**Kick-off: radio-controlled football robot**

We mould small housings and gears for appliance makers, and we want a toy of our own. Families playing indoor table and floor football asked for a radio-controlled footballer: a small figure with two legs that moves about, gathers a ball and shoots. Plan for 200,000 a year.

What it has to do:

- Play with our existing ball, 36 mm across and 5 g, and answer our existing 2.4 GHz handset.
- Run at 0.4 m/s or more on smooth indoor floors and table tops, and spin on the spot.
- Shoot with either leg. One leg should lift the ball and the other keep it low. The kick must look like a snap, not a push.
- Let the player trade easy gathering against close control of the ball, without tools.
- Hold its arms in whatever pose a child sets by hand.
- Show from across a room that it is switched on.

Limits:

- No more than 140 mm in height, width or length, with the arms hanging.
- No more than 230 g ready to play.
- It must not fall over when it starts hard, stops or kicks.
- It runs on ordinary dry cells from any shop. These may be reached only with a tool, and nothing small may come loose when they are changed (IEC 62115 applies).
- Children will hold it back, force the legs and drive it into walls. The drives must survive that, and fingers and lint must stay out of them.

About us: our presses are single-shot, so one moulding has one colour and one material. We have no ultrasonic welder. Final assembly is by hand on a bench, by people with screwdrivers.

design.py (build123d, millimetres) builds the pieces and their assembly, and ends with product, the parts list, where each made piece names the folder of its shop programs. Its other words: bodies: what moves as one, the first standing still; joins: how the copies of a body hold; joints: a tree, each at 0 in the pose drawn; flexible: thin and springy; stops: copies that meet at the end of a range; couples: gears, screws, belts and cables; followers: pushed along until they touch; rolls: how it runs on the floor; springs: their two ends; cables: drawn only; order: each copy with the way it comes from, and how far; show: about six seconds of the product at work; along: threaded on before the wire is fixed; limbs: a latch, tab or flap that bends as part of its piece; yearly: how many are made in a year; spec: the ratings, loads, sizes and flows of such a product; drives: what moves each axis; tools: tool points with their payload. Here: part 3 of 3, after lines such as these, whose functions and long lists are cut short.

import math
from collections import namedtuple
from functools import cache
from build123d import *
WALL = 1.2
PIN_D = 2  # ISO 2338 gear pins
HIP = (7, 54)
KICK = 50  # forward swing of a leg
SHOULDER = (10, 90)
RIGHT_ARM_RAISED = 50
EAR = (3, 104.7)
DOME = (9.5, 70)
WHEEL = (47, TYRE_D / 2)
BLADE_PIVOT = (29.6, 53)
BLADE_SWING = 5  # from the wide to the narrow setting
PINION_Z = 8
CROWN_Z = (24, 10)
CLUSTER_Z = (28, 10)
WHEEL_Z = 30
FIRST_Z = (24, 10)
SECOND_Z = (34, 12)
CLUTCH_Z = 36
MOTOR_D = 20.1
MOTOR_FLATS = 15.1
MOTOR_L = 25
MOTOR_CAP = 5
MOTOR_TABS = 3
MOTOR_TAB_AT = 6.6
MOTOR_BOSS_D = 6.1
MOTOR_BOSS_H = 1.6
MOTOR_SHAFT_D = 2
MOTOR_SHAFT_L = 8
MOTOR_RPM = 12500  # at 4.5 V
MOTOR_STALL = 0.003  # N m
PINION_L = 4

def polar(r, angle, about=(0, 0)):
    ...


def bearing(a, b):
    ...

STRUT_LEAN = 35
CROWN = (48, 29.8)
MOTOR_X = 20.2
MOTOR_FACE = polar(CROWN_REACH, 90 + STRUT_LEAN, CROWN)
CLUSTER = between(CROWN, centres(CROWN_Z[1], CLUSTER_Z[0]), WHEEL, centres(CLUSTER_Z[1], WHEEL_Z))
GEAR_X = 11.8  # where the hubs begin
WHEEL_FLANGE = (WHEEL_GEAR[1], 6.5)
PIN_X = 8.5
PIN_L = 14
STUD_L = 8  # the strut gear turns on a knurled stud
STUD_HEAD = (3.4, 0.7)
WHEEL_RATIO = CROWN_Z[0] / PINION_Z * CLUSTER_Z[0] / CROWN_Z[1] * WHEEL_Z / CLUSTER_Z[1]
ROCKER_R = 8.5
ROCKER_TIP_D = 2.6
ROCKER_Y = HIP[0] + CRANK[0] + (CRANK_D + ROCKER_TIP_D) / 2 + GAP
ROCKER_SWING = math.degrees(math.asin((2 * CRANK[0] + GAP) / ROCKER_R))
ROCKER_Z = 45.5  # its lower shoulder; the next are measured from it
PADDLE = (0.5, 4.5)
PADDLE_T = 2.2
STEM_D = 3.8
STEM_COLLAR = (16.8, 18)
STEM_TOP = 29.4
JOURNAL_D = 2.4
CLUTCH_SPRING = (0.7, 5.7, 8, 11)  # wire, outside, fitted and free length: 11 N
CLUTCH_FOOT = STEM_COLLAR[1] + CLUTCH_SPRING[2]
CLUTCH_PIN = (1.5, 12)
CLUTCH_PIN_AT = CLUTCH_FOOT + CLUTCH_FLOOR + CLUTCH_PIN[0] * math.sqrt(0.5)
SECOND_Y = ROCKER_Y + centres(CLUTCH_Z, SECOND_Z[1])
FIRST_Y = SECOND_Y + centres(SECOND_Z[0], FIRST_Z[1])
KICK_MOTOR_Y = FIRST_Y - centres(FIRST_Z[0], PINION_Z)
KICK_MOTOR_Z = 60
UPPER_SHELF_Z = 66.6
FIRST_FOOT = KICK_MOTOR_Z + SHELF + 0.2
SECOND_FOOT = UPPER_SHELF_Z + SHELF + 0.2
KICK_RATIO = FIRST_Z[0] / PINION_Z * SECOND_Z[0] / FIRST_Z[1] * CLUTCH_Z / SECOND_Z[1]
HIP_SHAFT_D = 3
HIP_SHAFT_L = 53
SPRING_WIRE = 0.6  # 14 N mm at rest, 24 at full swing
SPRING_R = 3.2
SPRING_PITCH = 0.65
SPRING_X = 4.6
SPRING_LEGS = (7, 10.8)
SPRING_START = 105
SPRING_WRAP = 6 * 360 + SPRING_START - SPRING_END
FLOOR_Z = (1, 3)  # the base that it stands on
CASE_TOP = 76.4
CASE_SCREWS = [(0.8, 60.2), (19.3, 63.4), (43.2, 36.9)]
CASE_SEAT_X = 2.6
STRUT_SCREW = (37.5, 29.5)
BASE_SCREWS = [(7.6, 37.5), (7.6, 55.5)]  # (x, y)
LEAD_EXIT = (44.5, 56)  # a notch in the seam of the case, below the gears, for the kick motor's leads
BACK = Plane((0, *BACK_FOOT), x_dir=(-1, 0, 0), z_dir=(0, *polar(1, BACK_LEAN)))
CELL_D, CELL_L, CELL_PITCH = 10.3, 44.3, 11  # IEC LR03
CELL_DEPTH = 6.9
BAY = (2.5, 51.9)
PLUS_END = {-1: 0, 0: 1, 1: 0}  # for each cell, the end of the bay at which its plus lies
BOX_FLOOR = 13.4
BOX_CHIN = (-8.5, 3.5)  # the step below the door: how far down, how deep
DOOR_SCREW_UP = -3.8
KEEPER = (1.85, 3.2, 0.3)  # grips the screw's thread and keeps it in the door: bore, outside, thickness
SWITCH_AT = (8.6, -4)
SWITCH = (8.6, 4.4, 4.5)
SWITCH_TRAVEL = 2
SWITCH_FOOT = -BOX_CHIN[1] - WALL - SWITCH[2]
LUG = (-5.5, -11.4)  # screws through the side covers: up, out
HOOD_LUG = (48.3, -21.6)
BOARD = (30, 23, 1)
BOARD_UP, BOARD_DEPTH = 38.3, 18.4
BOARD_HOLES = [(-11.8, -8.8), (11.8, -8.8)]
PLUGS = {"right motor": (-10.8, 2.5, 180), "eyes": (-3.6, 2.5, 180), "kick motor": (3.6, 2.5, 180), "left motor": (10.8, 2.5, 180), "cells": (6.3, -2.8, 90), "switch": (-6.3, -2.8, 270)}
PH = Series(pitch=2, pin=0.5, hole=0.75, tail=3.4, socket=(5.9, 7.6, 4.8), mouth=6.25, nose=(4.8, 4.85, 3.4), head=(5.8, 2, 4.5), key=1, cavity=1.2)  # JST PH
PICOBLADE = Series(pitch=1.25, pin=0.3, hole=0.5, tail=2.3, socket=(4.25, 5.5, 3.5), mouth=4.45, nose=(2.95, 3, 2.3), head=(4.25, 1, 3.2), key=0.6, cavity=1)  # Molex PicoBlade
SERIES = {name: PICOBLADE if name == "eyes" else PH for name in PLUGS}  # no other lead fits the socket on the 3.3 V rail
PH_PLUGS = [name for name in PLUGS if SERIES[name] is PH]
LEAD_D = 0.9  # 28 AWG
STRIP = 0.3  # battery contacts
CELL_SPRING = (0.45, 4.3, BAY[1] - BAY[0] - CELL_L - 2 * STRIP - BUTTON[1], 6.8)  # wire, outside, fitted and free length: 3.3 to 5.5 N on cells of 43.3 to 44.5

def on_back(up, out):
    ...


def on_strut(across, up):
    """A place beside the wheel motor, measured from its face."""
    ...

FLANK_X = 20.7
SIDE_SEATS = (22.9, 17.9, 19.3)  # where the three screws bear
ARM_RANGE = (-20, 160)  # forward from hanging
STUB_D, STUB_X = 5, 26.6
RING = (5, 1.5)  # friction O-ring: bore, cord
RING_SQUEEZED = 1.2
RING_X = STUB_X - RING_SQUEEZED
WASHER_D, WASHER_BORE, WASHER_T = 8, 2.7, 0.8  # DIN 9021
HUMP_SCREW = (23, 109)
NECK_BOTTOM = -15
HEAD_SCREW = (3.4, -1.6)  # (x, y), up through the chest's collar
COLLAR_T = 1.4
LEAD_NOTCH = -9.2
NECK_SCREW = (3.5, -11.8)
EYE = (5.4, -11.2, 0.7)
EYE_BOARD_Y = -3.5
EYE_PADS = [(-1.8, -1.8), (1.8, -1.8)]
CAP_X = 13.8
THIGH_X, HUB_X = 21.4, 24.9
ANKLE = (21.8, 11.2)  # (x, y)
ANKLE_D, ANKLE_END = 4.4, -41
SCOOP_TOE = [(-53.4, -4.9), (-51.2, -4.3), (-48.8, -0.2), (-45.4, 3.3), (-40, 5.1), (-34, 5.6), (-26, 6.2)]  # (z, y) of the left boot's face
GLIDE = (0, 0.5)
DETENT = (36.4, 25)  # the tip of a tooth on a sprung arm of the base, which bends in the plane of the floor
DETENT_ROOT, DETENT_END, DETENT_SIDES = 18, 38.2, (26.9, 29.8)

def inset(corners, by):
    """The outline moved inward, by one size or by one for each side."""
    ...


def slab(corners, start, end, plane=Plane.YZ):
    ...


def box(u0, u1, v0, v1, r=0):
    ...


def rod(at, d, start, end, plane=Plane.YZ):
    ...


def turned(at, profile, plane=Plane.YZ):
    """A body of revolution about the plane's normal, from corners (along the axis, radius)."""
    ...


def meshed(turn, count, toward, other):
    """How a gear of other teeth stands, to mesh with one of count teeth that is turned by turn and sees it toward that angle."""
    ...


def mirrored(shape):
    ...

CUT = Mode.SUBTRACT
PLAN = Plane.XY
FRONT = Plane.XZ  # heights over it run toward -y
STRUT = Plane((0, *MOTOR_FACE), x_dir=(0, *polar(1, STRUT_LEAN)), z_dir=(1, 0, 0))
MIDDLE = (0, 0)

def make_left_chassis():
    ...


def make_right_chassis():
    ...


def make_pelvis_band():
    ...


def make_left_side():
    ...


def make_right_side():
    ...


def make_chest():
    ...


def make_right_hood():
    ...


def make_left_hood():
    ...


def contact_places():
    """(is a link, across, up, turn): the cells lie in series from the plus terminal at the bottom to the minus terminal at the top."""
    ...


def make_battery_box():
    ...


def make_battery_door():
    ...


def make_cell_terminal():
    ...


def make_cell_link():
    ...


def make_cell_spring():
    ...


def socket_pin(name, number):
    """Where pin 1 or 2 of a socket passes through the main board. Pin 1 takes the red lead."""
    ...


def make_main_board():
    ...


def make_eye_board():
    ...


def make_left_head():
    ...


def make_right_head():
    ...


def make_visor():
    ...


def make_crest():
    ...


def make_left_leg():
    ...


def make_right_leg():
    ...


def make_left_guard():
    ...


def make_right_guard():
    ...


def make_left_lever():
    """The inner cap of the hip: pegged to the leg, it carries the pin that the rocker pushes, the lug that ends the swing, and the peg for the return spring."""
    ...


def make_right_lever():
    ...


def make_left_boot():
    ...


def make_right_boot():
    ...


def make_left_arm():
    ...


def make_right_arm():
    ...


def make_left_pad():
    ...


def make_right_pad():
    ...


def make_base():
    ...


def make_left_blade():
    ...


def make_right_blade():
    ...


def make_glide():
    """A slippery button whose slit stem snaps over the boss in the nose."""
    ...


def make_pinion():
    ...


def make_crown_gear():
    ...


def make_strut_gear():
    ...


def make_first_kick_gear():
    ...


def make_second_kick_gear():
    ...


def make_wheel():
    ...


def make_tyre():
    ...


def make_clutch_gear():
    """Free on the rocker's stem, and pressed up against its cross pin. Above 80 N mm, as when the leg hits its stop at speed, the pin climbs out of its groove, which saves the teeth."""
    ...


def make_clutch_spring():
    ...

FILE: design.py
def make_rocker():
    """Turned one way it pushes the left leg's pin forward, the other way the right leg's."""
    stem, collar, (low, high) = STEM_D / 2, CLUTCH_SPRING[1] / 2, STEM_COLLAR
    with BuildPart() as rocker:
        add(turned(MIDDLE, [(-1.5, 0), (-1.5, JOURNAL_D / 2), (0, JOURNAL_D / 2), (0, stem), (low, stem), (low, collar), (high, collar), (high, stem),
                            (STEM_TOP, stem), (STEM_TOP, PIN_D / 2), (STEM_TOP + 1.6, PIN_D / 2, 0.3), (STEM_TOP + 1.6, 0)], PLAN))
        add(rod((0, CLUTCH_PIN_AT), CLUTCH_PIN[0] - 0.05, -3, 3, FRONT), mode=CUT)
        with BuildSketch(Plane.XY.offset(PADDLE[0])):
            Rectangle(2 * ROCKER_R, PADDLE_T)
            with Locations((ROCKER_R, 0), (-ROCKER_R, 0)):
                Circle(ROCKER_TIP_D / 2)
        extrude(amount=PADDLE[1] - PADDLE[0])
    return rocker.part


def spring_path():
    """The return spring's wire about the hip: fixed leg, coils, and the leg that presses on the lever's peg."""
    coils = Edge.make_helix(SPRING_PITCH, SPRING_PITCH * SPRING_WRAP / 360, SPRING_R, lefthand=True)
    coils = Plane.YZ.offset(SPRING_X) * Rot(Z=SPRING_START) * coils
    leg = lambda end: Vector(0, (coils % end).Y, (coils % end).Z).normalized() * SPRING_LEGS[end]
    return [Edge.make_line(coils @ 0 - leg(0), coils @ 0), coils, Edge.make_line(coils @ 1, coils @ 1 + leg(1))]


@cache
def make_left_spring():
    path = spring_path()
    with BuildPart() as spring:
        with BuildSketch(Plane(path[0] @ 0, z_dir=path[0] % 0)):
            Circle(SPRING_WIRE / 2)
        sweep(path=Wire(path))
    return spring.part


def make_right_spring():
    return mirrored(make_left_spring())


def make_gear_stud():
    with BuildPart() as stud:
        add(turned(MIDDLE, [(0, 0), (0, PIN_D / 2 - 0.2), (0.4, PIN_D / 2), (STUD_L, PIN_D / 2), (STUD_L, STUD_HEAD[0] / 2), (STUD_L + STUD_HEAD[1], STUD_HEAD[0] / 2, 0.3), (STUD_L + STUD_HEAD[1], 0)], PLAN))
    return stud.part


# ---- Bought parts


def motor_can(width, top, length):
    return rod(MIDDLE, width, top, top - length, PLAN) & slab(box(-width, width, (MOTOR_D - MOTOR_FLATS - width) / 2, (width - MOTOR_D + MOTOR_FLATS) / 2), top + 1, top - length - 1, PLAN)

def make_motor():
    with BuildPart() as motor:
        add(motor_can(MOTOR_D, 0, MOTOR_L - MOTOR_CAP))
        fillet(motor.faces().sort_by(Axis.Z)[-1].edges(), 0.9)
        add(motor_can(MOTOR_D - 1, MOTOR_CAP - MOTOR_L, MOTOR_CAP))
        add([rod(MIDDLE, MOTOR_BOSS_D, 0, MOTOR_BOSS_H, PLAN), rod(MIDDLE, MOTOR_BOSS_D, -MOTOR_L, -MOTOR_L - MOTOR_TABS / 2, PLAN)])
        add(rod(MIDDLE, MOTOR_SHAFT_D + 0.04, -2.6, 3, PLAN), mode=CUT)
        with Locations((-MOTOR_TAB_AT, 0, -MOTOR_L), (MOTOR_TAB_AT, 0, -MOTOR_L)):
            Box(0.4, 2, MOTOR_TABS, align=(Align.CENTER, Align.CENTER, Align.MAX))
    return motor.part


def pin(d, start, end):
    with BuildPart() as steel:
        add(rod(MIDDLE, d, start, end, PLAN))
        chamfer(steel.edges().filter_by(GeomType.CIRCLE), d / 10)
    return steel.part


def screw(length, head=(3.8, 1.66), point=(0.2, 1.6)):
    """A 2 mm pan-head screw with a cross recess."""
    r, high = head[0] / 2, head[1]
    with BuildPart() as steel:
        add(turned(MIDDLE, [(-length, 0), (-length, point[0]), (point[1] - length, 1), (0, 1), (0, r), (high * 0.55, r, 0.8), (high, r * 0.65), (high, 0)], PLAN))
        with Locations((0, 0, high)):
            Box(2, 0.45, 1.5, mode=CUT)
            Box(0.45, 2, 1.5, mode=CUT)
    return steel.part


def make_screw_keeper():
    bore, outside, thick = KEEPER
    with BuildPart() as washer:
        with BuildSketch():
            Circle(outside / 2)
            Circle(bore / 2, mode=CUT)
        extrude(amount=thick)
    return washer.part


def make_nut():
    with BuildPart() as nut:
        with BuildSketch():
            RegularPolygon(2, 6, major_radius=False)
            Circle(1, mode=CUT)
        extrude(amount=1.6)
    return nut.part


def make_washer():
    with BuildPart() as washer:
        with BuildSketch():
            Circle(WASHER_D / 2)
            Circle(WASHER_BORE / 2, mode=CUT)
        extrude(amount=WASHER_T)
    return washer.part


def make_friction_ring():
    with BuildPart() as ring:
        Torus(sum(RING) / 2, RING[1] / 2)
    return ring.part


def make_cell():
    r = CELL_D / 2
    with BuildPart() as cell:
        add(turned(MIDDLE, [(0, 0), (0, r, 0.5), (CELL_L - 1.2, r, 0.5), (CELL_L - 1.2, 1.85), (CELL_L, 1.85), (CELL_L, 0)], PLAN))
    return cell.part


def make_switch_body():
    long, wide, high = SWITCH
    with BuildPart() as body:
        add([slab(box(-long / 2 + 0.2, long / 2 - 0.2, -wide / 2 + 0.2, wide / 2 - 0.2), 0, 1, PLAN), slab(box(-long / 2, long / 2, -wide / 2, wide / 2), 0.8, high, PLAN)])
        with Locations((0, 0, high)):
            Box(SWITCH_TRAVEL + 2.2, 1.7, 2, mode=CUT)
        with Locations(*((x, 0, -1.2) for x in (-2, 0, 2))):
            Box(0.6, 0.4, 4)
    return body.part


def make_switch_lever():
    with BuildPart() as lever:
        with Locations((-SWITCH_TRAVEL / 2, 0, SWITCH[2] - 0.95)):
            Box(2, 1.5, 4.95, align=(Align.CENTER, Align.CENTER, Align.MIN))
    return lever.part


def plug_nose(series, play):
    """What enters a socket, whose pins stand on the x axis and whose mouth looks toward -y; a key runs along its top."""
    (wide, long, high), middle, mouth = series.nose, series.socket[2] / 2, series.mouth
    nose = slab(inset(box(-wide / 2, wide / 2, middle - high / 2, middle + high / 2), -play), mouth - long, mouth, FRONT)
    return [nose, slab(inset(box(-series.key / 2, series.key / 2, middle, series.socket[2] - 0.15), -3 * play), mouth - long + 1, mouth, FRONT)]


def make_socket(series=PH):
    wide, long, high = series.socket
    with BuildPart() as socket:
        add(slab(box(-wide / 2, wide / 2, -series.mouth, long - series.mouth), 0, high, PLAN))
        add(plug_nose(series, 0.05), mode=CUT)
        with Locations((-series.pitch / 2, 0), (series.pitch / 2, 0)):
            Box(series.pin, series.pin, series.tail, align=(Align.CENTER, Align.CENTER, Align.MAX))
    return socket.part


def make_plug(series=PH):
    (wide, long, high), middle, mouth = series.head, series.socket[2] / 2, series.mouth
    with BuildPart() as plug:
        add([*plug_nose(series, 0), slab(box(-wide / 2, wide / 2, middle - high / 2, middle + high / 2), mouth, mouth + long, FRONT)])
        add([rod((x, middle), series.cavity, mouth - 1, mouth + long, FRONT) for x in (-series.pitch / 2, series.pitch / 2)], mode=CUT)
    return plug.part


def make_eye_socket():
    return make_socket(PICOBLADE)


def make_eye_plug():
    return make_plug(PICOBLADE)


# ---- Where the copies stand

SIDES = (1, -1)  # left, right


def across(side, x, at, turn=0):
    """A piece whose z points outward on that side; turn is measured from +y toward +z."""
    return Plane((side * x, *at), x_dir=(0, *polar(1, turn)), z_dir=(side, 0, 0)).location


def upright(y, z, turn=0):
    return Location((0, y, z), (0, 0, turn))


def from_back(across_it, up, out, turn=(0, 0, 0)):
    return BACK.location * Location((across_it, up, out), turn)


def wheel_motor(side, along=0):
    return Plane((side * MOTOR_X, *on_strut(0, -along)), x_dir=STRUT.x_dir, z_dir=-STRUT.y_dir).location


def arm_place(side):
    return Location((0, *SHOULDER), (-RIGHT_ARM_RAISED if side < 0 else 0, 0, 0))


def contact_place(link):
    return [from_back(x, up, -BOX_FLOOR + WALL, (0, 0, turn)) for is_link, x, up, turn in contact_places() if is_link == link]


def from_bay_end(cell, end, away):
    """On a cell's axis, so far from that end of the bay, with z toward the other end."""
    return from_back(cell * CELL_PITCH, BAY[end] + (-away if end else away), -CELL_DEPTH, (90 if end else -90, 0, 0))


def socket_place(name):
    x, y, turn = PLUGS[name]
    return BOARD_PLACE * Location((x, y, BOARD[2]), (0, 0, turn))


def point(place, at=(0, 0, 0)):
    return [round(v, 3) for v in (place * Pos(*at)).position]


AT_HIP, AT_EARS = Location((0, *HIP)), Location((0, *EAR))
CROWN_TURN = 90 + STRUT_LEAN + 180 / CROWN_Z[0]
CLUSTER_TURN = meshed(CROWN_TURN, CROWN_Z[1], bearing(CROWN, CLUSTER), CLUSTER_Z[0])
WHEEL_TURN = meshed(CLUSTER_TURN, CLUSTER_Z[1], bearing(CLUSTER, WHEEL), WHEEL_Z)
SECOND_TURN = meshed(0, CLUTCH_Z, 90, SECOND_Z[1])
FIRST_TURN = meshed(SECOND_TURN, SECOND_Z[0], 90, FIRST_Z[1])
KICK_PINION_TURN = meshed(FIRST_TURN, FIRST_Z[0], 270, PINION_Z)
CELL_SPRINGS = [from_bay_end(cell, 1 - plus, STRIP) for cell, plus in PLUS_END.items()]
SWITCH_PLACE = from_back(*SWITCH_AT, SWITCH_FOOT)
BOARD_PLACE = from_back(0, BOARD_UP, -BOARD_DEPTH, (0, 180, 0))
EYE_BOARD_PLACE = AT_EARS * Location((0, EYE_BOARD_Y, EYE[2]), (90, 0, 0))

if __name__ == "__main__":
    motor, shaft, pinion, gear_pin = make_motor(), pin(MOTOR_SHAFT_D, -2.5, MOTOR_SHAFT_L), make_pinion(), pin(PIN_D, 0, PIN_L)
    crown, strut_gear, stud, wheel, tyre = make_crown_gear(), make_strut_gear(), make_gear_stud(), make_wheel(), make_tyre()
    short_screw, middle_screw, long_screw = screw(6), screw(8), screw(12)
    cell, terminal, link, ring, washer = make_cell(), make_cell_terminal(), make_cell_link(), make_friction_ring(), make_washer()
    cell_spring, socket, plug = make_cell_spring(), make_socket(), make_plug()
    assembly = Compound(children=[
        Location() * make_left_chassis(),  # Left chassis-1
        Location() * make_right_chassis(),  # Right chassis-1
        Location() * make_pelvis_band(),  # Pelvis band-1
        Location() * make_left_side(),  # Left side cover-1
        Location() * make_right_side(),  # Right side cover-1
        Location() * make_chest(),  # Chest-1
        Location() * make_left_hood(),  # Left hood-1
        Location() * make_right_hood(),  # Right hood-1
        Location() * make_base(),  # Base-1
        Location((*GLIDE, 0)) * make_glide(),  # Glide-1
        Location() * make_left_blade(),  # Left blade-1
        Location() * make_right_blade(),  # Right blade-1
        AT_EARS * make_left_head(),  # Left head shell-1
        AT_EARS * make_right_head(),  # Right head shell-1
        AT_EARS * make_visor(),  # Visor-1
        AT_EARS * make_crest(),  # Crest-1
        EYE_BOARD_PLACE * make_eye_board(),  # Eye board-1
        arm_place(1) * make_left_arm(),  # Left arm-1
        arm_place(-1) * make_right_arm(),  # Right arm-1
        arm_place(1) * make_left_pad(),  # Left shoulder pad-1
        arm_place(-1) * make_right_pad(),  # Right shoulder pad-1
        *[across(side, RING_X + RING_SQUEEZED / 2, SHOULDER) * ring for side in SIDES],  # Friction ring
        *[across(side, STUB_X, SHOULDER) * washer for side in SIDES],  # Shoulder washer
        AT_HIP * make_left_leg(),  # Left leg-1
        AT_HIP * make_right_leg(),  # Right leg-1
        AT_HIP * make_left_guard(),  # Left shin guard-1
        AT_HIP * make_right_guard(),  # Right shin guard-1
        AT_HIP * make_left_boot(),  # Left boot-1
        AT_HIP * make_right_boot(),  # Right boot-1
        AT_HIP * make_left_lever(),  # Left leg lever-1
        AT_HIP * make_right_lever(),  # Right leg lever-1
        AT_HIP * make_left_spring(),  # Left return spring-1
        AT_HIP * make_right_spring(),  # Right return spring-1
        across(1, -HIP_SHAFT_L / 2, HIP) * pin(HIP_SHAFT_D, 0, HIP_SHAFT_L),  # Hip shaft-1
        *[wheel_motor(side) * motor for side in SIDES],  # Motor
        *[wheel_motor(side) * shaft for side in SIDES],  # Motor shaft
        *[wheel_motor(side, MOTOR_SHAFT_L - PINION_L) * pinion for side in SIDES],  # Pinion
        *[across(side, GEAR_X, CROWN, CROWN_TURN) * crown for side in SIDES],  # Crown gear
        *[across(side, GEAR_X, CLUSTER, CLUSTER_TURN) * strut_gear for side in SIDES],  # Strut gear
        *[across(side, GEAR_X, WHEEL, WHEEL_TURN) * wheel for side in SIDES],  # Wheel
        *[across(side, GEAR_X + WHEEL_FLANGE[1], WHEEL) * tyre for side in SIDES],  # Tyre
        *[across(side, PIN_X, at) * gear_pin for at in (CROWN, WHEEL) for side in SIDES],  # Strut pin
        *[across(side, PIN_X - 0.1, CLUSTER) * stud for side in SIDES],  # Gear stud
        upright(KICK_MOTOR_Y, KICK_MOTOR_Z - 0.05) * motor,  # Motor-3
        upright(KICK_MOTOR_Y, KICK_MOTOR_Z - 0.05) * shaft,  # Motor shaft-3
        upright(KICK_MOTOR_Y, UPPER_SHELF_Z - PINION_L - 0.5, KICK_PINION_TURN) * pinion,  # Pinion-3
        upright(FIRST_Y, FIRST_FOOT, FIRST_TURN) * make_first_kick_gear(),  # First kick gear-1
        upright(FIRST_Y, CASE_TOP - 16) * pin(PIN_D, 0, 16),  # First gear pin-1
        upright(SECOND_Y, SECOND_FOOT, SECOND_TURN) * make_second_kick_gear(),  # Second kick gear-1
        upright(SECOND_Y, CASE_TOP - 10) * pin(PIN_D, 0, 10),  # Second gear pin-1
        upright(ROCKER_Y, ROCKER_Z + STEM_COLLAR[1]) * make_clutch_spring(),  # Clutch spring-1
        upright(ROCKER_Y, ROCKER_Z + CLUTCH_FOOT) * make_clutch_gear(),  # Clutch gear-1
        Location((0, ROCKER_Y, ROCKER_Z + CLUTCH_PIN_AT), (90, 0, 0)) * Pos(Z=-CLUTCH_PIN[1] / 2) * pin(CLUTCH_PIN[0], 0, CLUTCH_PIN[1]),  # Clutch pin-1
        upright(ROCKER_Y, ROCKER_Z) * make_rocker(),  # Rocker-1
        BACK.location * make_battery_box(),  # Battery box-1
        BACK.location * make_battery_door(),  # Battery door-1
        *[place * terminal for place in contact_place(False)],  # Cell terminal
        *[place * link for place in contact_place(True)],  # Cell link
        *[place * cell_spring for place in CELL_SPRINGS],  # Cell spring
        *[place * Pos(Z=CELL_SPRING[2]) * cell for place in CELL_SPRINGS],  # Cell
        from_back(0, DOOR_SCREW_UP, -BOX_CHIN[1] - WALL - 1.6) * make_nut(),  # Door nut-1
        from_back(0, DOOR_SCREW_UP, -1.9) * screw(5, (4, 1.6), (0.75, 0.24)),  # Door screw-1
        from_back(0, DOOR_SCREW_UP, -BOX_CHIN[1] + 0.03) * make_screw_keeper(),  # Screw keeper-1
        SWITCH_PLACE * make_switch_body(),  # Switch-1
        SWITCH_PLACE * make_switch_lever(),  # Switch lever-1
        BOARD_PLACE * make_main_board(),  # Main board-1
        *[socket_place(name) * socket for name in PH_PLUGS],  # Socket
        *[socket_place(name) * plug for name in PH_PLUGS],  # Plug
        socket_place("eyes") * make_eye_socket(),  # Eye socket-1
        socket_place("eyes") * make_eye_plug(),  # Eye plug-1
        *[BOARD_PLACE * Pos(*at, BOARD[2]) * short_screw for at in BOARD_HOLES],  # Short screw
        *[across(side, FLANK_X, on_back(*HOOD_LUG)) * short_screw for side in SIDES],  # Short screw
        *[across(side, SIDE_SEATS[2], on_back(*LUG)) * short_screw for side in SIDES],  # Short screw
        *[across(side, SIDE_SEATS[1], STRUT_SCREW) * short_screw for side in SIDES],  # Short screw
        *[Location((side * x, y, FLOOR_Z[1] + 0.8), (180, 0, 0)) * short_screw for x, y in BASE_SCREWS for side in SIDES],  # Short screw
        *[AT_HIP * Location((side * ANKLE[0], ANKLE[1], ANKLE_END - WALL), (180, 0, 0)) * short_screw for side in SIDES],  # Short screw
        AT_EARS * Location((*HEAD_SCREW, NECK_BOTTOM - COLLAR_T), (180, 0, 0)) * short_screw,  # Short screw-15
        *[across(1, CASE_SEAT_X, at) * middle_screw for at in CASE_SCREWS],  # Screw
        across(-1, CASE_SEAT_X, HUMP_SCREW) * middle_screw,  # Screw-4
        AT_EARS * across(-1, CASE_SEAT_X, NECK_SCREW) * middle_screw,  # Screw-5
        *[across(side, STUB_X + WASHER_T, SHOULDER) * middle_screw for side in SIDES],  # Screw
        *[across(side, SIDE_SEATS[0], DOME) * long_screw for side in SIDES],  # Long screw
    ])

GREY, YELLOW, BLACK, RED, NATURAL = "#7b8086 plastic", "#dcc100 plastic", "black plastic", "#b5100e plastic", "white plastic"
MOULDED = {
    "Left chassis": ("ABS", GREY), "Right chassis": ("ABS", GREY), "Pelvis band": ("ABS", YELLOW), "Left side cover": ("ABS", YELLOW), "Right side cover": ("ABS", YELLOW),
    "Chest": ("ABS", BLACK), "Left hood": ("ABS", BLACK), "Right hood": ("ABS", BLACK), "Battery box": ("ABS", GREY), "Battery door": ("ABS", GREY),
    "Left head shell": ("ABS", GREY), "Right head shell": ("ABS", GREY), "Visor": ("PC", "#f0102c plastic"), "Crest": ("PC", "#f0102c plastic"),
    "Left arm": ("ABS", GREY), "Right arm": ("ABS", GREY), "Left shoulder pad": ("ABS", BLACK), "Right shoulder pad": ("ABS", BLACK),
    "Left leg": ("ABS", GREY), "Right leg": ("ABS", GREY), "Left shin guard": ("ABS", BLACK), "Right shin guard": ("ABS", BLACK),
    "Left leg lever": ("ABS", GREY), "Right leg lever": ("ABS", GREY), "Left boot": ("ABS", RED), "Right boot": ("ABS", RED),
    "Base": ("ABS", BLACK), "Left blade": ("ABS", BLACK), "Right blade": ("ABS", BLACK), "Glide": ("acetal (POM)", NATURAL),
    "Pinion": ("acetal (POM)", NATURAL), "Crown gear": ("PA6", NATURAL), "Strut gear": ("acetal (POM)", NATURAL), "Wheel": ("PA6", NATURAL), "Tyre": ("TPE", "black rubber"),
    "First kick gear": ("PA6", NATURAL), "Second kick gear": ("acetal (POM)", NATURAL), "Clutch gear": ("PA6", NATURAL), "Rocker": ("acetal (POM)", NATURAL),
}
MOTOR = "small brushed DC motor 130, 4.5 V, 12500 rpm, 1.05 A stalled, knurled shaft 2 x 8, 100 nF in its end cap"
SLIDE_SWITCH = "slide switch SPDT, 8.6 x 4.4, 2 mm travel, lever 4"


def made(name, material, finish, **more):
    return {"folder": name.lower().replace(" ", "_"), "material": material, "finish": finish, **more}


def put(copies, way=None, travel=40, **more):
    return {"put": copies.split(", "), **({"from": [round(v, 4) for v in way], "travel": travel} if way else {}), **more}


def group(name, *steps):
    return {"group": name, "steps": list(steps)}


def hinge(name, moves, at, axis, **more):
    return {"name": name, "type": "hinge", "on": "frame", "moves": moves, "at": list(at), "axis": list(axis), **more}


def mesh(follows, drive, ratio, *pair):
    return {"follows": follows, "drive": drive, "ratio": ratio, "between": list(pair)}


def lead(colour, *way):
    """A 28 AWG lead through places on the frame."""
    way = [Vector(p) for p in way]
    heading = lambda k: ((way[min(k + 1, len(way) - 1)] - way[k]).normalized() if k < len(way) - 1 else Vector()) + ((way[k] - way[k - 1]).normalized() if k else Vector())
    return {"d": LEAD_D, "finish": f"{colour} plastic", "through": [["frame", [round(v, 2) for v in p], [round(v, 3) for v in heading(k).normalized()]] for k, p in enumerate(way)]}


def behind_bay(x, up, out=-14.4):
    return (x, *on_back(up, out))


def plugged(name, number):
    """The last stretch of a lead, which turns through half a circle into its plug: over the sockets that open upward, round the board's edge to the others."""
    series, bend, way = SERIES[name], 3.2 * LEAD_D, 1 if PLUGS[name][2] == 180 else -1
    x, end, level = (number - 1.5) * series.pitch, -series.mouth - series.head[1], series.socket[2] / 2
    places = [(x, end, level + 2 * way * bend), (x, end - bend, level + way * bend), (x, end, level), (x, end + series.head[1] + 0.9, level)]
    return [point(socket_place(name), at) for at in places]


def up_to(name, number):
    """A lead that rises in front of the board to a socket that opens upward."""
    return [behind_bay(socket_pin(name, number)[0], 41, -27.6), *plugged(name, number)]


X, Y, Z = (1, 0, 0), (0, 1, 0), (0, 0, 1)
OUT, UP_BACK = tuple(BACK.z_dir), tuple(BACK.y_dir)
back_of = lambda way: tuple(-v for v in way)
SIDED = [("left", "Left", 1, 1), ("right", "Right", 2, -1)]  # name, name of its pieces, number of its copies, sign of x
EFFICIENCY = 0.65  # of three moulded stages
DETENT_X, DETENT_Y = (DETENT_ROOT + 1, DETENT[0] + 3), (DETENT[1] - 1, DETENT_SIDES[1] + 0.7)  # round the arm that bends
SPRUNG_PLATES = ["Cell link-1", "Cell link-2", "Cell terminal-2"]
SPRING_TIPS = [point(AT_HIP, spring_path()[0] @ 0), point(AT_HIP, spring_path()[2] @ 1)]

product = {
    "name": "Radio-controlled football robot",
    "yearly": 200000,
    "pieces": {
        **{name: made(name, *kind) for name, kind in MOULDED.items()},
        **{name: made(name, "spring steel", "steel", flexible=True) for name in ("Left return spring", "Right return spring", "Clutch spring")},
        "Cell spring": made("Cell spring", "spring steel", "nickel", flexible=True),
        **{name: made(name, "steel DC01", "nickel") for name in ("Cell terminal", "Cell link")},
        **{name: made(name, "FR4", BLACK) for name in ("Main board", "Eye board")},
        "Gear stud": made("Gear stud", "cold-heading steel C10C", "nickel"),
        "Motor": {"bought": MOTOR, "material": "steel", "finish": "zinc steel", "grams": 16.6},
        "Motor shaft": {"bought": MOTOR, "material": "steel", "finish": "steel", "grams": 0.27},
        "Switch": {"bought": SLIDE_SWITCH, "material": "zinc steel", "finish": "zinc steel", "grams": 0.37},
        "Switch lever": {"bought": SLIDE_SWITCH, "material": "pom", "finish": "black plastic", "grams": 0.04},
        "Hip shaft": {"bought": "steel shaft 3 x 53", "material": "steel", "finish": "steel", "grams": 2.9},
        "Socket": {"bought": "side-entry board socket JST S2B-PH-K-S, 2 pins, 2 A", "material": "PA6", "finish": NATURAL, "grams": 0.16},
        "Plug": {"bought": "keyed plug JST PHR-2 with two crimp contacts, 2 A", "material": "PA6", "finish": NATURAL, "grams": 0.12},
        "Eye socket": {"bought": "side-entry board socket Molex PicoBlade 53048-0210, 2 pins, 1 A", "material": "PA6", "finish": NATURAL, "grams": 0.07},
        "Eye plug": {"bought": "keyed plug Molex PicoBlade 51021-0200 with two crimp contacts, 1 A", "material": "PA6", "finish": NATURAL, "grams": 0.04},
        "Strut pin": {"bought": "steel gear shaft 2 x 14, knurled for 3 at the end in the chassis", "material": "steel", "finish": "steel", "grams": 0.34},
        "First gear pin": {"bought": "centre-grooved pin 2 x 16, ISO 8742", "material": "steel", "finish": "steel", "grams": 0.39},
        "Second gear pin": {"bought": "centre-grooved pin 2 x 10, ISO 8742", "material": "steel", "finish": "steel", "grams": 0.24},
        "Clutch pin": {"bought": "ISO2338 1.5x12"},
        "Friction ring": {"bought": "ORING 5x1.5"},
        "Shoulder washer": {"bought": "large washer M2.5, 8 x 0.8, DIN 9021", "material": "steel", "finish": "zinc steel", "grams": 0.28},
        "Cell": {"bought": "CELL AAA", "grams": 11.5},
        "Door nut": {"bought": "ISO4032 M2"},
        "Door screw": {"bought": "ISO7045 M2x5"},
        "Screw keeper": {"bought": "nylon retaining washer for M2, 3.2 x 0.3", "material": "PA6", "finish": NATURAL, "grams": 0.01, "flexible": True},
        "Short screw": {"bought": "TAPPING 2x6"},
        "Screw": {"bought": "TAPPING 2x8"},
        "Long screw": {"bought": "TAPPING 2x12"},
    },
    "bodies": {
        "frame": ["Left chassis-1"],
        **{f"{side} wheel": [f"Wheel-{n}", f"Tyre-{n}"] for side, _, n, _ in SIDED},
        **{f"{side} strut gear": [f"Strut gear-{n}"] for side, _, n, _ in SIDED},
        **{f"{side} crown": [f"Crown gear-{n}"] for side, _, n, _ in SIDED},
        **{f"{side} rotor": [f"Motor shaft-{n}", f"Pinion-{n}"] for side, _, n, _ in SIDED},
        **{f"{side} leg": [f"{S} leg-1", f"{S} shin guard-1", f"{S} boot-1", f"{S} leg lever-1", f"Short screw-{12 + n}"] for side, S, n, _ in SIDED},
        **{f"{side} arm": [f"{S} arm-1", f"{S} shoulder pad-1"] for side, S, _, _ in SIDED},
        **{f"{side} blade": [f"{S} blade-1"] for side, S, _, _ in SIDED},
        "rocker": ["Rocker-1", "Clutch spring-1", "Clutch gear-1", "Clutch pin-1"],
        "second kick gear": ["Second kick gear-1", "Second gear pin-1"],
        "first kick gear": ["First kick gear-1", "First gear pin-1"],
        "kick rotor": ["Motor shaft-3", "Pinion-3"],
        "switch lever": ["Switch lever-1"],
    },
    "joins": [
        *[[f"Pinion-{n}", f"Motor shaft-{n}", "press"] for n in (1, 2, 3)],
        *[join for _, S, n, _ in SIDED for join in (
            [f"Tyre-{n}", f"Wheel-{n}", "press"],  # stretched onto the rim
            *([pressed, f"{S} chassis-1", "press"] for pressed in (f"Gear stud-{n}", f"Strut pin-{n}", f"Strut pin-{n + 2}")),
            ["Chest-1", f"{S} chassis-1", "snap"], ["Battery box-1", f"{S} chassis-1", "snap"],
            [f"{S} leg lever-1", f"{S} leg-1", "glue"], [f"{S} shin guard-1", f"{S} leg-1", "glue"], [f"{S} shoulder pad-1", f"{S} arm-1", "glue"],
            [f"Cell terminal-{n}", "Battery box-1", "press"], [f"Cell link-{n}", "Battery box-1", "press"])],
        ["First gear pin-1", "First kick gear-1", "press"], ["Second gear pin-1", "Second kick gear-1", "press"],  # grooves and knurls are drawn plain
        ["Clutch pin-1", "Rocker-1", "press"], ["Glide-1", "Base-1", "snap"], ["Crest-1", "Left head shell-1", "glue"],
        ["Door nut-1", "Battery box-1", "press"], ["Switch-1", "Battery box-1", "press"],
        *[[f"Cell spring-{n}", plate, "solder"] for n, plate in enumerate(SPRUNG_PLATES, 1)],
        *[join for n in range(1, len(PH_PLUGS) + 1) for join in ([f"Socket-{n}", "Main board-1", "solder"], [f"Plug-{n}", f"Socket-{n}", "press"])],
        ["Eye socket-1", "Main board-1", "solder"], ["Eye plug-1", "Eye socket-1", "press"],
    ],
    "joints": [
        *[joint for side, S, n, sign in SIDED for joint in (
            hinge(f"{side} wheel", f"{side} wheel", (sign * MOTOR_X, *WHEEL), X),
            hinge(f"{side} strut gear", f"{side} strut gear", (sign * CAP_X, *CLUSTER), X),
            hinge(f"{side} crown", f"{side} crown", (sign * CAP_X, *CROWN), X),
            hinge(f"{side} rotor", f"{side} rotor", (sign * MOTOR_X, *MOTOR_FACE), -STRUT.y_dir),
            hinge(f"{side} hip", f"{side} leg", (sign * THIGH_X, *HIP), back_of(X), range=[0, KICK]),
            hinge(f"{side} shoulder", f"{side} arm", (sign * STUB_X, *SHOULDER), back_of(X), range=[a - RIGHT_ARM_RAISED * (sign < 0) for a in ARM_RANGE], holds_by=[f"Friction ring-{n}", f"{S} arm-1"]),
            hinge(f"{side} blade", f"{side} blade", (sign * BLADE_PIVOT[0], BLADE_PIVOT[1], FLOOR_Z[1] + 2), (0, 0, -sign), range=[0, BLADE_SWING], holds_by=[f"{side} detent", f"{S} blade-1"]))],
        hinge("kick", "rocker", (0, ROCKER_Y, HIP[1]), back_of(Z), range=[-round(ROCKER_SWING, 1), round(ROCKER_SWING, 1)]),
        hinge("second kick gear", "second kick gear", (0, SECOND_Y, SECOND_FOOT + 2), back_of(Z)),
        hinge("first kick gear", "first kick gear", (0, FIRST_Y, FIRST_FOOT + 2), back_of(Z)),
        hinge("kick rotor", "kick rotor", (0, KICK_MOTOR_Y, KICK_MOTOR_Z), back_of(Z)),
        {"name": "power", "type": "slide", "on": "frame", "moves": "switch lever", "at": point(SWITCH_PLACE, (0, 0, SWITCH[2])), "axis": list(BACK.x_dir), "range": [0, SWITCH_TRAVEL]},
    ],
    "stops": [stop for side, S, _, sign in SIDED for stop in (
        *({"joint": f"{side} shoulder", "at": at - RIGHT_ARM_RAISED * (sign < 0), "between": [f"{S} arm-1", "Chest-1"]} for at in ARM_RANGE),
        *({"joint": f"{side} hip", "at": at, "between": [f"{S} leg lever-1", f"{S} chassis-1"]} for at in (0, KICK)),
        *({"joint": f"{side} blade", "at": at, "between": [f"{S} blade-1", "Base-1"]} for at in (0, BLADE_SWING)))],
    "couples": [
        *[couple for side, _, n, sign in SIDED for couple in (
            mesh(f"{side} strut gear", f"{side} wheel", -WHEEL_Z / CLUSTER_Z[1], f"Strut gear-{n}", f"Wheel-{n}"),
            mesh(f"{side} crown", f"{side} strut gear", -CLUSTER_Z[0] / CROWN_Z[1], f"Crown gear-{n}", f"Strut gear-{n}"),
            mesh(f"{side} rotor", f"{side} crown", -sign * CROWN_Z[0] / PINION_Z, f"Pinion-{n}", f"Crown gear-{n}"))],
        mesh("second kick gear", "kick", -CLUTCH_Z / SECOND_Z[1], "Second kick gear-1", "Clutch gear-1"),
        mesh("first kick gear", "second kick gear", -SECOND_Z[0] / FIRST_Z[1], "First kick gear-1", "Second kick gear-1"),
        mesh("kick rotor", "first kick gear", -FIRST_Z[0] / PINION_Z, "Pinion-3", "First kick gear-1"),
    ],
    "limbs": [{"name": f"{side} detent", "of": "Base-1", "box": [list(corner) for corner in zip(sorted(sign * x for x in DETENT_X), DETENT_Y, (0, 5))],
               "at": [sign * DETENT_X[0], sum(DETENT_SIDES) / 2, sum(FLOOR_Z) / 2], "axis": [0, 0, sign], "range": [0, 3.2]} for side, _, _, sign in SIDED],
    "followers": [follower for side, S, _, _ in SIDED for follower in (
        {"joint": f"{side} hip", "between": [f"{S} leg lever-1", "Rocker-1"], "toward": -1},
        {"joint": f"{side} detent", "between": [f"{side} detent", f"{S} blade-1"], "toward": -1})],
    "springs": [
        *[{"copy": f"{S} return spring-1", **{end: [body, [sign * tip[0], *tip[1:]]] for end, body, tip in zip(("from", "to"), ("frame", f"{side} leg"), SPRING_TIPS)}} for side, S, _, sign in SIDED],
        {"copy": "Clutch spring-1", "from": ["rocker", [0, ROCKER_Y, ROCKER_Z + STEM_COLLAR[1]]], "to": ["rocker", [0, ROCKER_Y, ROCKER_Z + CLUTCH_FOOT]]},
        *[{"copy": f"Cell spring-{n}", "from": ["frame", point(place)], "to": ["frame", point(place, (0, 0, CELL_SPRING[2]))]} for n, place in enumerate(CELL_SPRINGS, 1)],
    ],
    "rolls": {"along": list(back_of(Y)), "wheels": [["left wheel", "Tyre-1"], ["right wheel", "Tyre-2"]]},
    "drives": [
        {"joint": joint, "by": [f"Motor-{n}", f"Motor shaft-{n}"], "rated": round(MOTOR_STALL / 4 * ratio * EFFICIENCY, 3), "peak": round(MOTOR_STALL * ratio * EFFICIENCY, 3), "speed": round(6 * MOTOR_RPM / ratio), "brake": False}
        for joint, n, ratio in (("left wheel", 1, WHEEL_RATIO), ("right wheel", 2, WHEEL_RATIO), ("kick", 3, KICK_RATIO))],
    "tools": [{"on": f"{S} boot-1", "at": point(AT_HIP, (sign * ANKLE[0], SCOOP_TOE[4][1], SCOOP_TOE[4][0])), "payload_kg": 0.005} for _, S, _, sign in SIDED],  # the ball
    # Supply: three AAA cells, 4.5 V, 1.8 A with all motors stalled (the cells have 0.8 ohm), by the "cells" plug through a 2 A resettable fuse and two P-channel transistors back to back.
    # The slide switch ("switch" plug) works their gates, and so cuts every drive; the first of them blocks reversed cells.
    # A regulator gives 3.3 V, 30 mA, to the radio controller.
    # Left, right and kick motor: one bridge of 4 A transistors each on the switched 4.5 V, by the plug of its name and a pair of 28 AWG leads.
    # A bridge's two inputs give forward, reverse, coast (00) and brake (11); its gates are interlocked, and the controller coasts for 20 microseconds between any two states.
    # A stalled motor draws 0.8 A. The controller reads that on the bridge's 0.1 ohm shunt and cuts it off within 0.3 s; if it fails to, a resettable fuse in the motor's lead (holds 0.35 A) trips.
    # A kick ends when the current rises at the stop, and a short pulse the other way starts the rocker back.
    # Eyes: two red lamps, 5 mA each, from the 3.3 V rail by the "eyes" plug. There are no brakes or encoders, and no lead crosses a joint.
    # Each pair of leads ends in a keyed plug, Molex PicoBlade for the eyes and JST PH for the others; red is on pin 1, which is plus at the cells and the eyes.
    "cables": [
        *[cable for side, _, _, sign in SIDED for cable in (
            lead("red", (sign * MOTOR_X, *on_strut(MOTOR_TAB_AT, 27.4)), (sign * 17, *on_strut(MOTOR_TAB_AT, 27.8)), (sign * 15.2, 30.4, 71), (sign * 13.8, 28.2, 77.6), *up_to(f"{side} motor", 1)),
            lead("black", (sign * MOTOR_X, *on_strut(-MOTOR_TAB_AT, 27.4)), (sign * 16.5, *on_strut(-MOTOR_TAB_AT + 0.6, 27.7)), (sign * 14, *on_strut(-1, 27.8)), (sign * 13.8, *on_strut(MOTOR_TAB_AT, 27.4)),
                 (sign * 13.8, 29.8, 71), (sign * 12.6, 27.4, 77.6), *up_to(f"{side} motor", 2)))],
        *[lead(colour, (sign * MOTOR_TAB_AT, KICK_MOTOR_Y + 1, 32.8), (sign * MOTOR_TAB_AT, 36.2, 32.8), (sign * 5, 38.4, 36), (sign * 2, 38.8, 44), (sign * 0.5, 39.8, LEAD_EXIT[1] - 3),
               *((0, LEAD_EXIT[0] + y, LEAD_EXIT[1] + sign * 0.55) for y in (-1.6, 0.2)), *((x, y, LEAD_EXIT[1] + z + sign * 0.55) for x, y, z in ((2.6, 46.6, 0.6), (7, 46, 3), (11.2, 45.6, 4.2))),
               behind_bay(14, 12, -17.6 + sign * 0.5), behind_bay(14.2, 20, -20 + sign * 0.5), behind_bay(13.4, 27, -23.6 + sign * 0.5), behind_bay(9, 31.5, -26.4 + sign * 0.5), *up_to("kick motor", number))
          for colour, number, sign in (("red", 1, 1), ("black", 2, -1))],
        lead("red", behind_bay(CELL_PITCH, BAY[0] + STRIP, -15.4), behind_bay(13.6, 6, -15), behind_bay(15.4, 14), behind_bay(15.4, 26), behind_bay(14.8, 30.5, -14.8), *plugged("cells", 1)[1:]),
        lead("black", behind_bay(-CELL_PITCH, BAY[1] - STRIP, -15.4), behind_bay(-8, 48), behind_bay(0, 44), behind_bay(8, 37), *plugged("cells", 2)),
        *[lead("white", point(SWITCH_PLACE, (pole - 1, 0, -3)), behind_bay(-12.6 - 0.6 * pole, -1.5 - 0.3 * pole, -14.9), behind_bay(-14.6 - 0.6 * pole, 4, -15), behind_bay(-15.2 - 0.6 * pole, 26), behind_bay(-15.2 - 0.6 * pole, 30.5, -14.8),
               *plugged("switch", number)[1:]) for number, pole in ((1, -1), (2, 1))],
        *[lead(colour, point(EYE_BOARD_PLACE, (*pad, 0)), (pole, 3, 101.4), (pole * 0.55, 7, 97.2), (pole * 0.55, 11.4, EAR[1] + LEAD_NOTCH), (pole * 0.55, 14.6, 92), (-2 - pole, 17, 85.5), (-3.6 - pole, 21.5, 84), *up_to("eyes", number))
          for colour, number, pad, pole in zip(("red", "black"), (1, 2), EYE_PADS, (-1, 1))],
    ],
    "order": [
        *[group(f"motor {n}", put(f"Motor-{n}, Motor shaft-{n}"), put(f"Pinion-{n}", way, 15)) for n, way in ((1, -STRUT.y_dir), (2, -STRUT.y_dir), (3, Z))],
        group("first gear", put("First kick gear-1"), put("First gear pin-1", Z, 20)),
        group("second gear", put("Second kick gear-1"), put("Second gear pin-1", Z, 20)),
        group("rocker", put("Rocker-1"), put("Clutch spring-1", Z, 25), put("Clutch gear-1", Z, 15), put("Clutch pin-1", Y, 20, aside={"Clutch gear-1": [0, 0, -1.85]})),
        group("kick train", put("@motor 3"), put("@first gear", Z, 25), put("@second gear", Z, 25), put("@rocker", Z)),
        # Each return spring is set, wound, between its two posts while its half of the case is open
        group("left half", put("Left chassis-1"), put("Left return spring-1", back_of(X), 20)),
        *[step for side, S, n, sign in SIDED for step in (
            group(f"{side} leg", put(f"{S} leg-1"), put(f"{S} leg lever-1", (-sign, 0, 0), 15), put(f"{S} shin guard-1", (sign, 0, 0), 25), put(f"{S} boot-1", back_of(Z), 20), put(f"Short screw-{12 + n}", back_of(Z), 20)),
            group(f"{side} wheel", put(f"Wheel-{n}"), put(f"Tyre-{n}", (sign, 0, 0), 10)))],
        group("head", put("Left head shell-1"), put("Visor-1", back_of(X), 30), put("Crest-1", back_of(X), 20), put("Eye board-1", back_of(X), 25), put("Right head shell-1", back_of(X), 30), put("Screw-5", back_of(X), 25)),
        group("chest", put("Chest-1"), put("@head", Z, 25), put("Short screw-15", back_of(Z), 30)),
        *[group(f"contact {n}", put(plate), put(f"Cell spring-{n}", place.z_axis.direction, 10)) for n, (plate, place) in enumerate(zip(SPRUNG_PLATES, CELL_SPRINGS), 1)],
        group("board", put("Main board-1"), put(", ".join(f"Socket-{n}" for n in range(1, len(PH_PLUGS) + 1)), back_of(OUT), 10), put("Eye socket-1", back_of(OUT), 10)),

        group("battery box", put("Battery box-1"), *(put(plate, OUT, 20) for plate in ("Cell terminal-1", "@contact 1", "@contact 2", "@contact 3")), put("Door nut-1", back_of(OUT), 15),
              put("Switch-1, Switch lever-1", back_of(OUT), 20), put("@board", back_of(OUT), 20), put("Short screw-1, Short screw-2", back_of(OUT), 15), put("Plug-4", X, 15), put("Plug-5", back_of(X), 15)),
        group("base", put("Base-1"), put("Glide-1", back_of(Z), 10), put("Left blade-1, Right blade-1", Z, 25)),
        # The case lies on its right side. The shafts of the kick train are laid into that half one by one
        put("Right chassis-1"), put("Right return spring-1", X, 20), put("@kick train", X), put("Pelvis band-1", X, 30), put("@left half", X), put("Screw-1, Screw-2, Screw-3", X, 25),
        put("@chest", back_of(Y), 60), put("@battery box", OUT, 50), put("Hip shaft-1", X, 60),
        # The side that faces up is loaded and screwed shut before the robot is turned over for the other
        *[put(copies, (sign, 0, 0)) for side, S, n, sign in SIDED for copies in (
            f"Strut pin-{n}, Strut pin-{n + 2}", f"Strut gear-{n}", f"Gear stud-{n}", f"@{side} wheel", f"Crown gear-{n}", f"@motor {n}", f"@{side} leg",
            f"{S} side cover-1", f"Long screw-{n}, Short screw-{4 + n}, Short screw-{6 + n}")],
        put("@base", back_of(Z), 30), put("Short screw-9, Short screw-10, Short screw-11, Short screw-12", back_of(Z), 15),
        put("Plug-1, Plug-2, Plug-3, Eye plug-1", UP_BACK, 8),
        put("Left hood-1", X), put("Short screw-3", X, 15), put("Right hood-1", back_of(X)), put("Short screw-4, Screw-4", back_of(X), 25),
        *[put(copies, (sign, 0, 0), 30) for _, S, n, sign in SIDED for copies in (f"{S} arm-1", f"Friction ring-{n}", f"Shoulder washer-{n}", f"Screw-{5 + n}", f"{S} shoulder pad-1")],
        put("Cell-2", OUT, 25),
        put("Cell-1, Cell-3", Vector(OUT) * 0.35 - Vector(UP_BACK) * 0.94, 40, turn={"at": [0, *on_back(BAY[1] - STRIP - CELL_SPRING[2], -CELL_DEPTH)], "axis": list(X), "angle": 16}),
        group("door", put("Battery door-1"), put("Screw keeper-1", back_of(OUT), 10)),
        put("@door", path=[list(Vector(UP_BACK) * -1.7), list(Vector(OUT) * 25)]), put("Door screw-1", OUT, 15),
    ],
    "show": [
        {"light": True, "seconds": 0.3},
        {"move": {"roll": 120}, "seconds": 1.2},
        {"move": {"kick": round(ROCKER_SWING, 1)}, "seconds": 0.4}, {"move": {"kick": 0}, "seconds": 0.5},
        {"move": {"roll": 200}, "seconds": 0.9},
        {"move": {"kick": -round(ROCKER_SWING, 1)}, "seconds": 0.4}, {"move": {"kick": 0}, "seconds": 0.5},
        {"move": {"left shoulder": 140, "right shoulder": 90, "left blade": BLADE_SWING, "right blade": BLADE_SWING}, "seconds": 0.9},
        {"move": {"roll": 0, "left shoulder": 0, "right shoulder": 0, "left blade": 0, "right blade": 0}, "seconds": 1.2},
    ],
    "spec": {"size": [None, None, 122], "grams": 205, "volts": 4.5},  # the mass, with cells, is an estimate
}
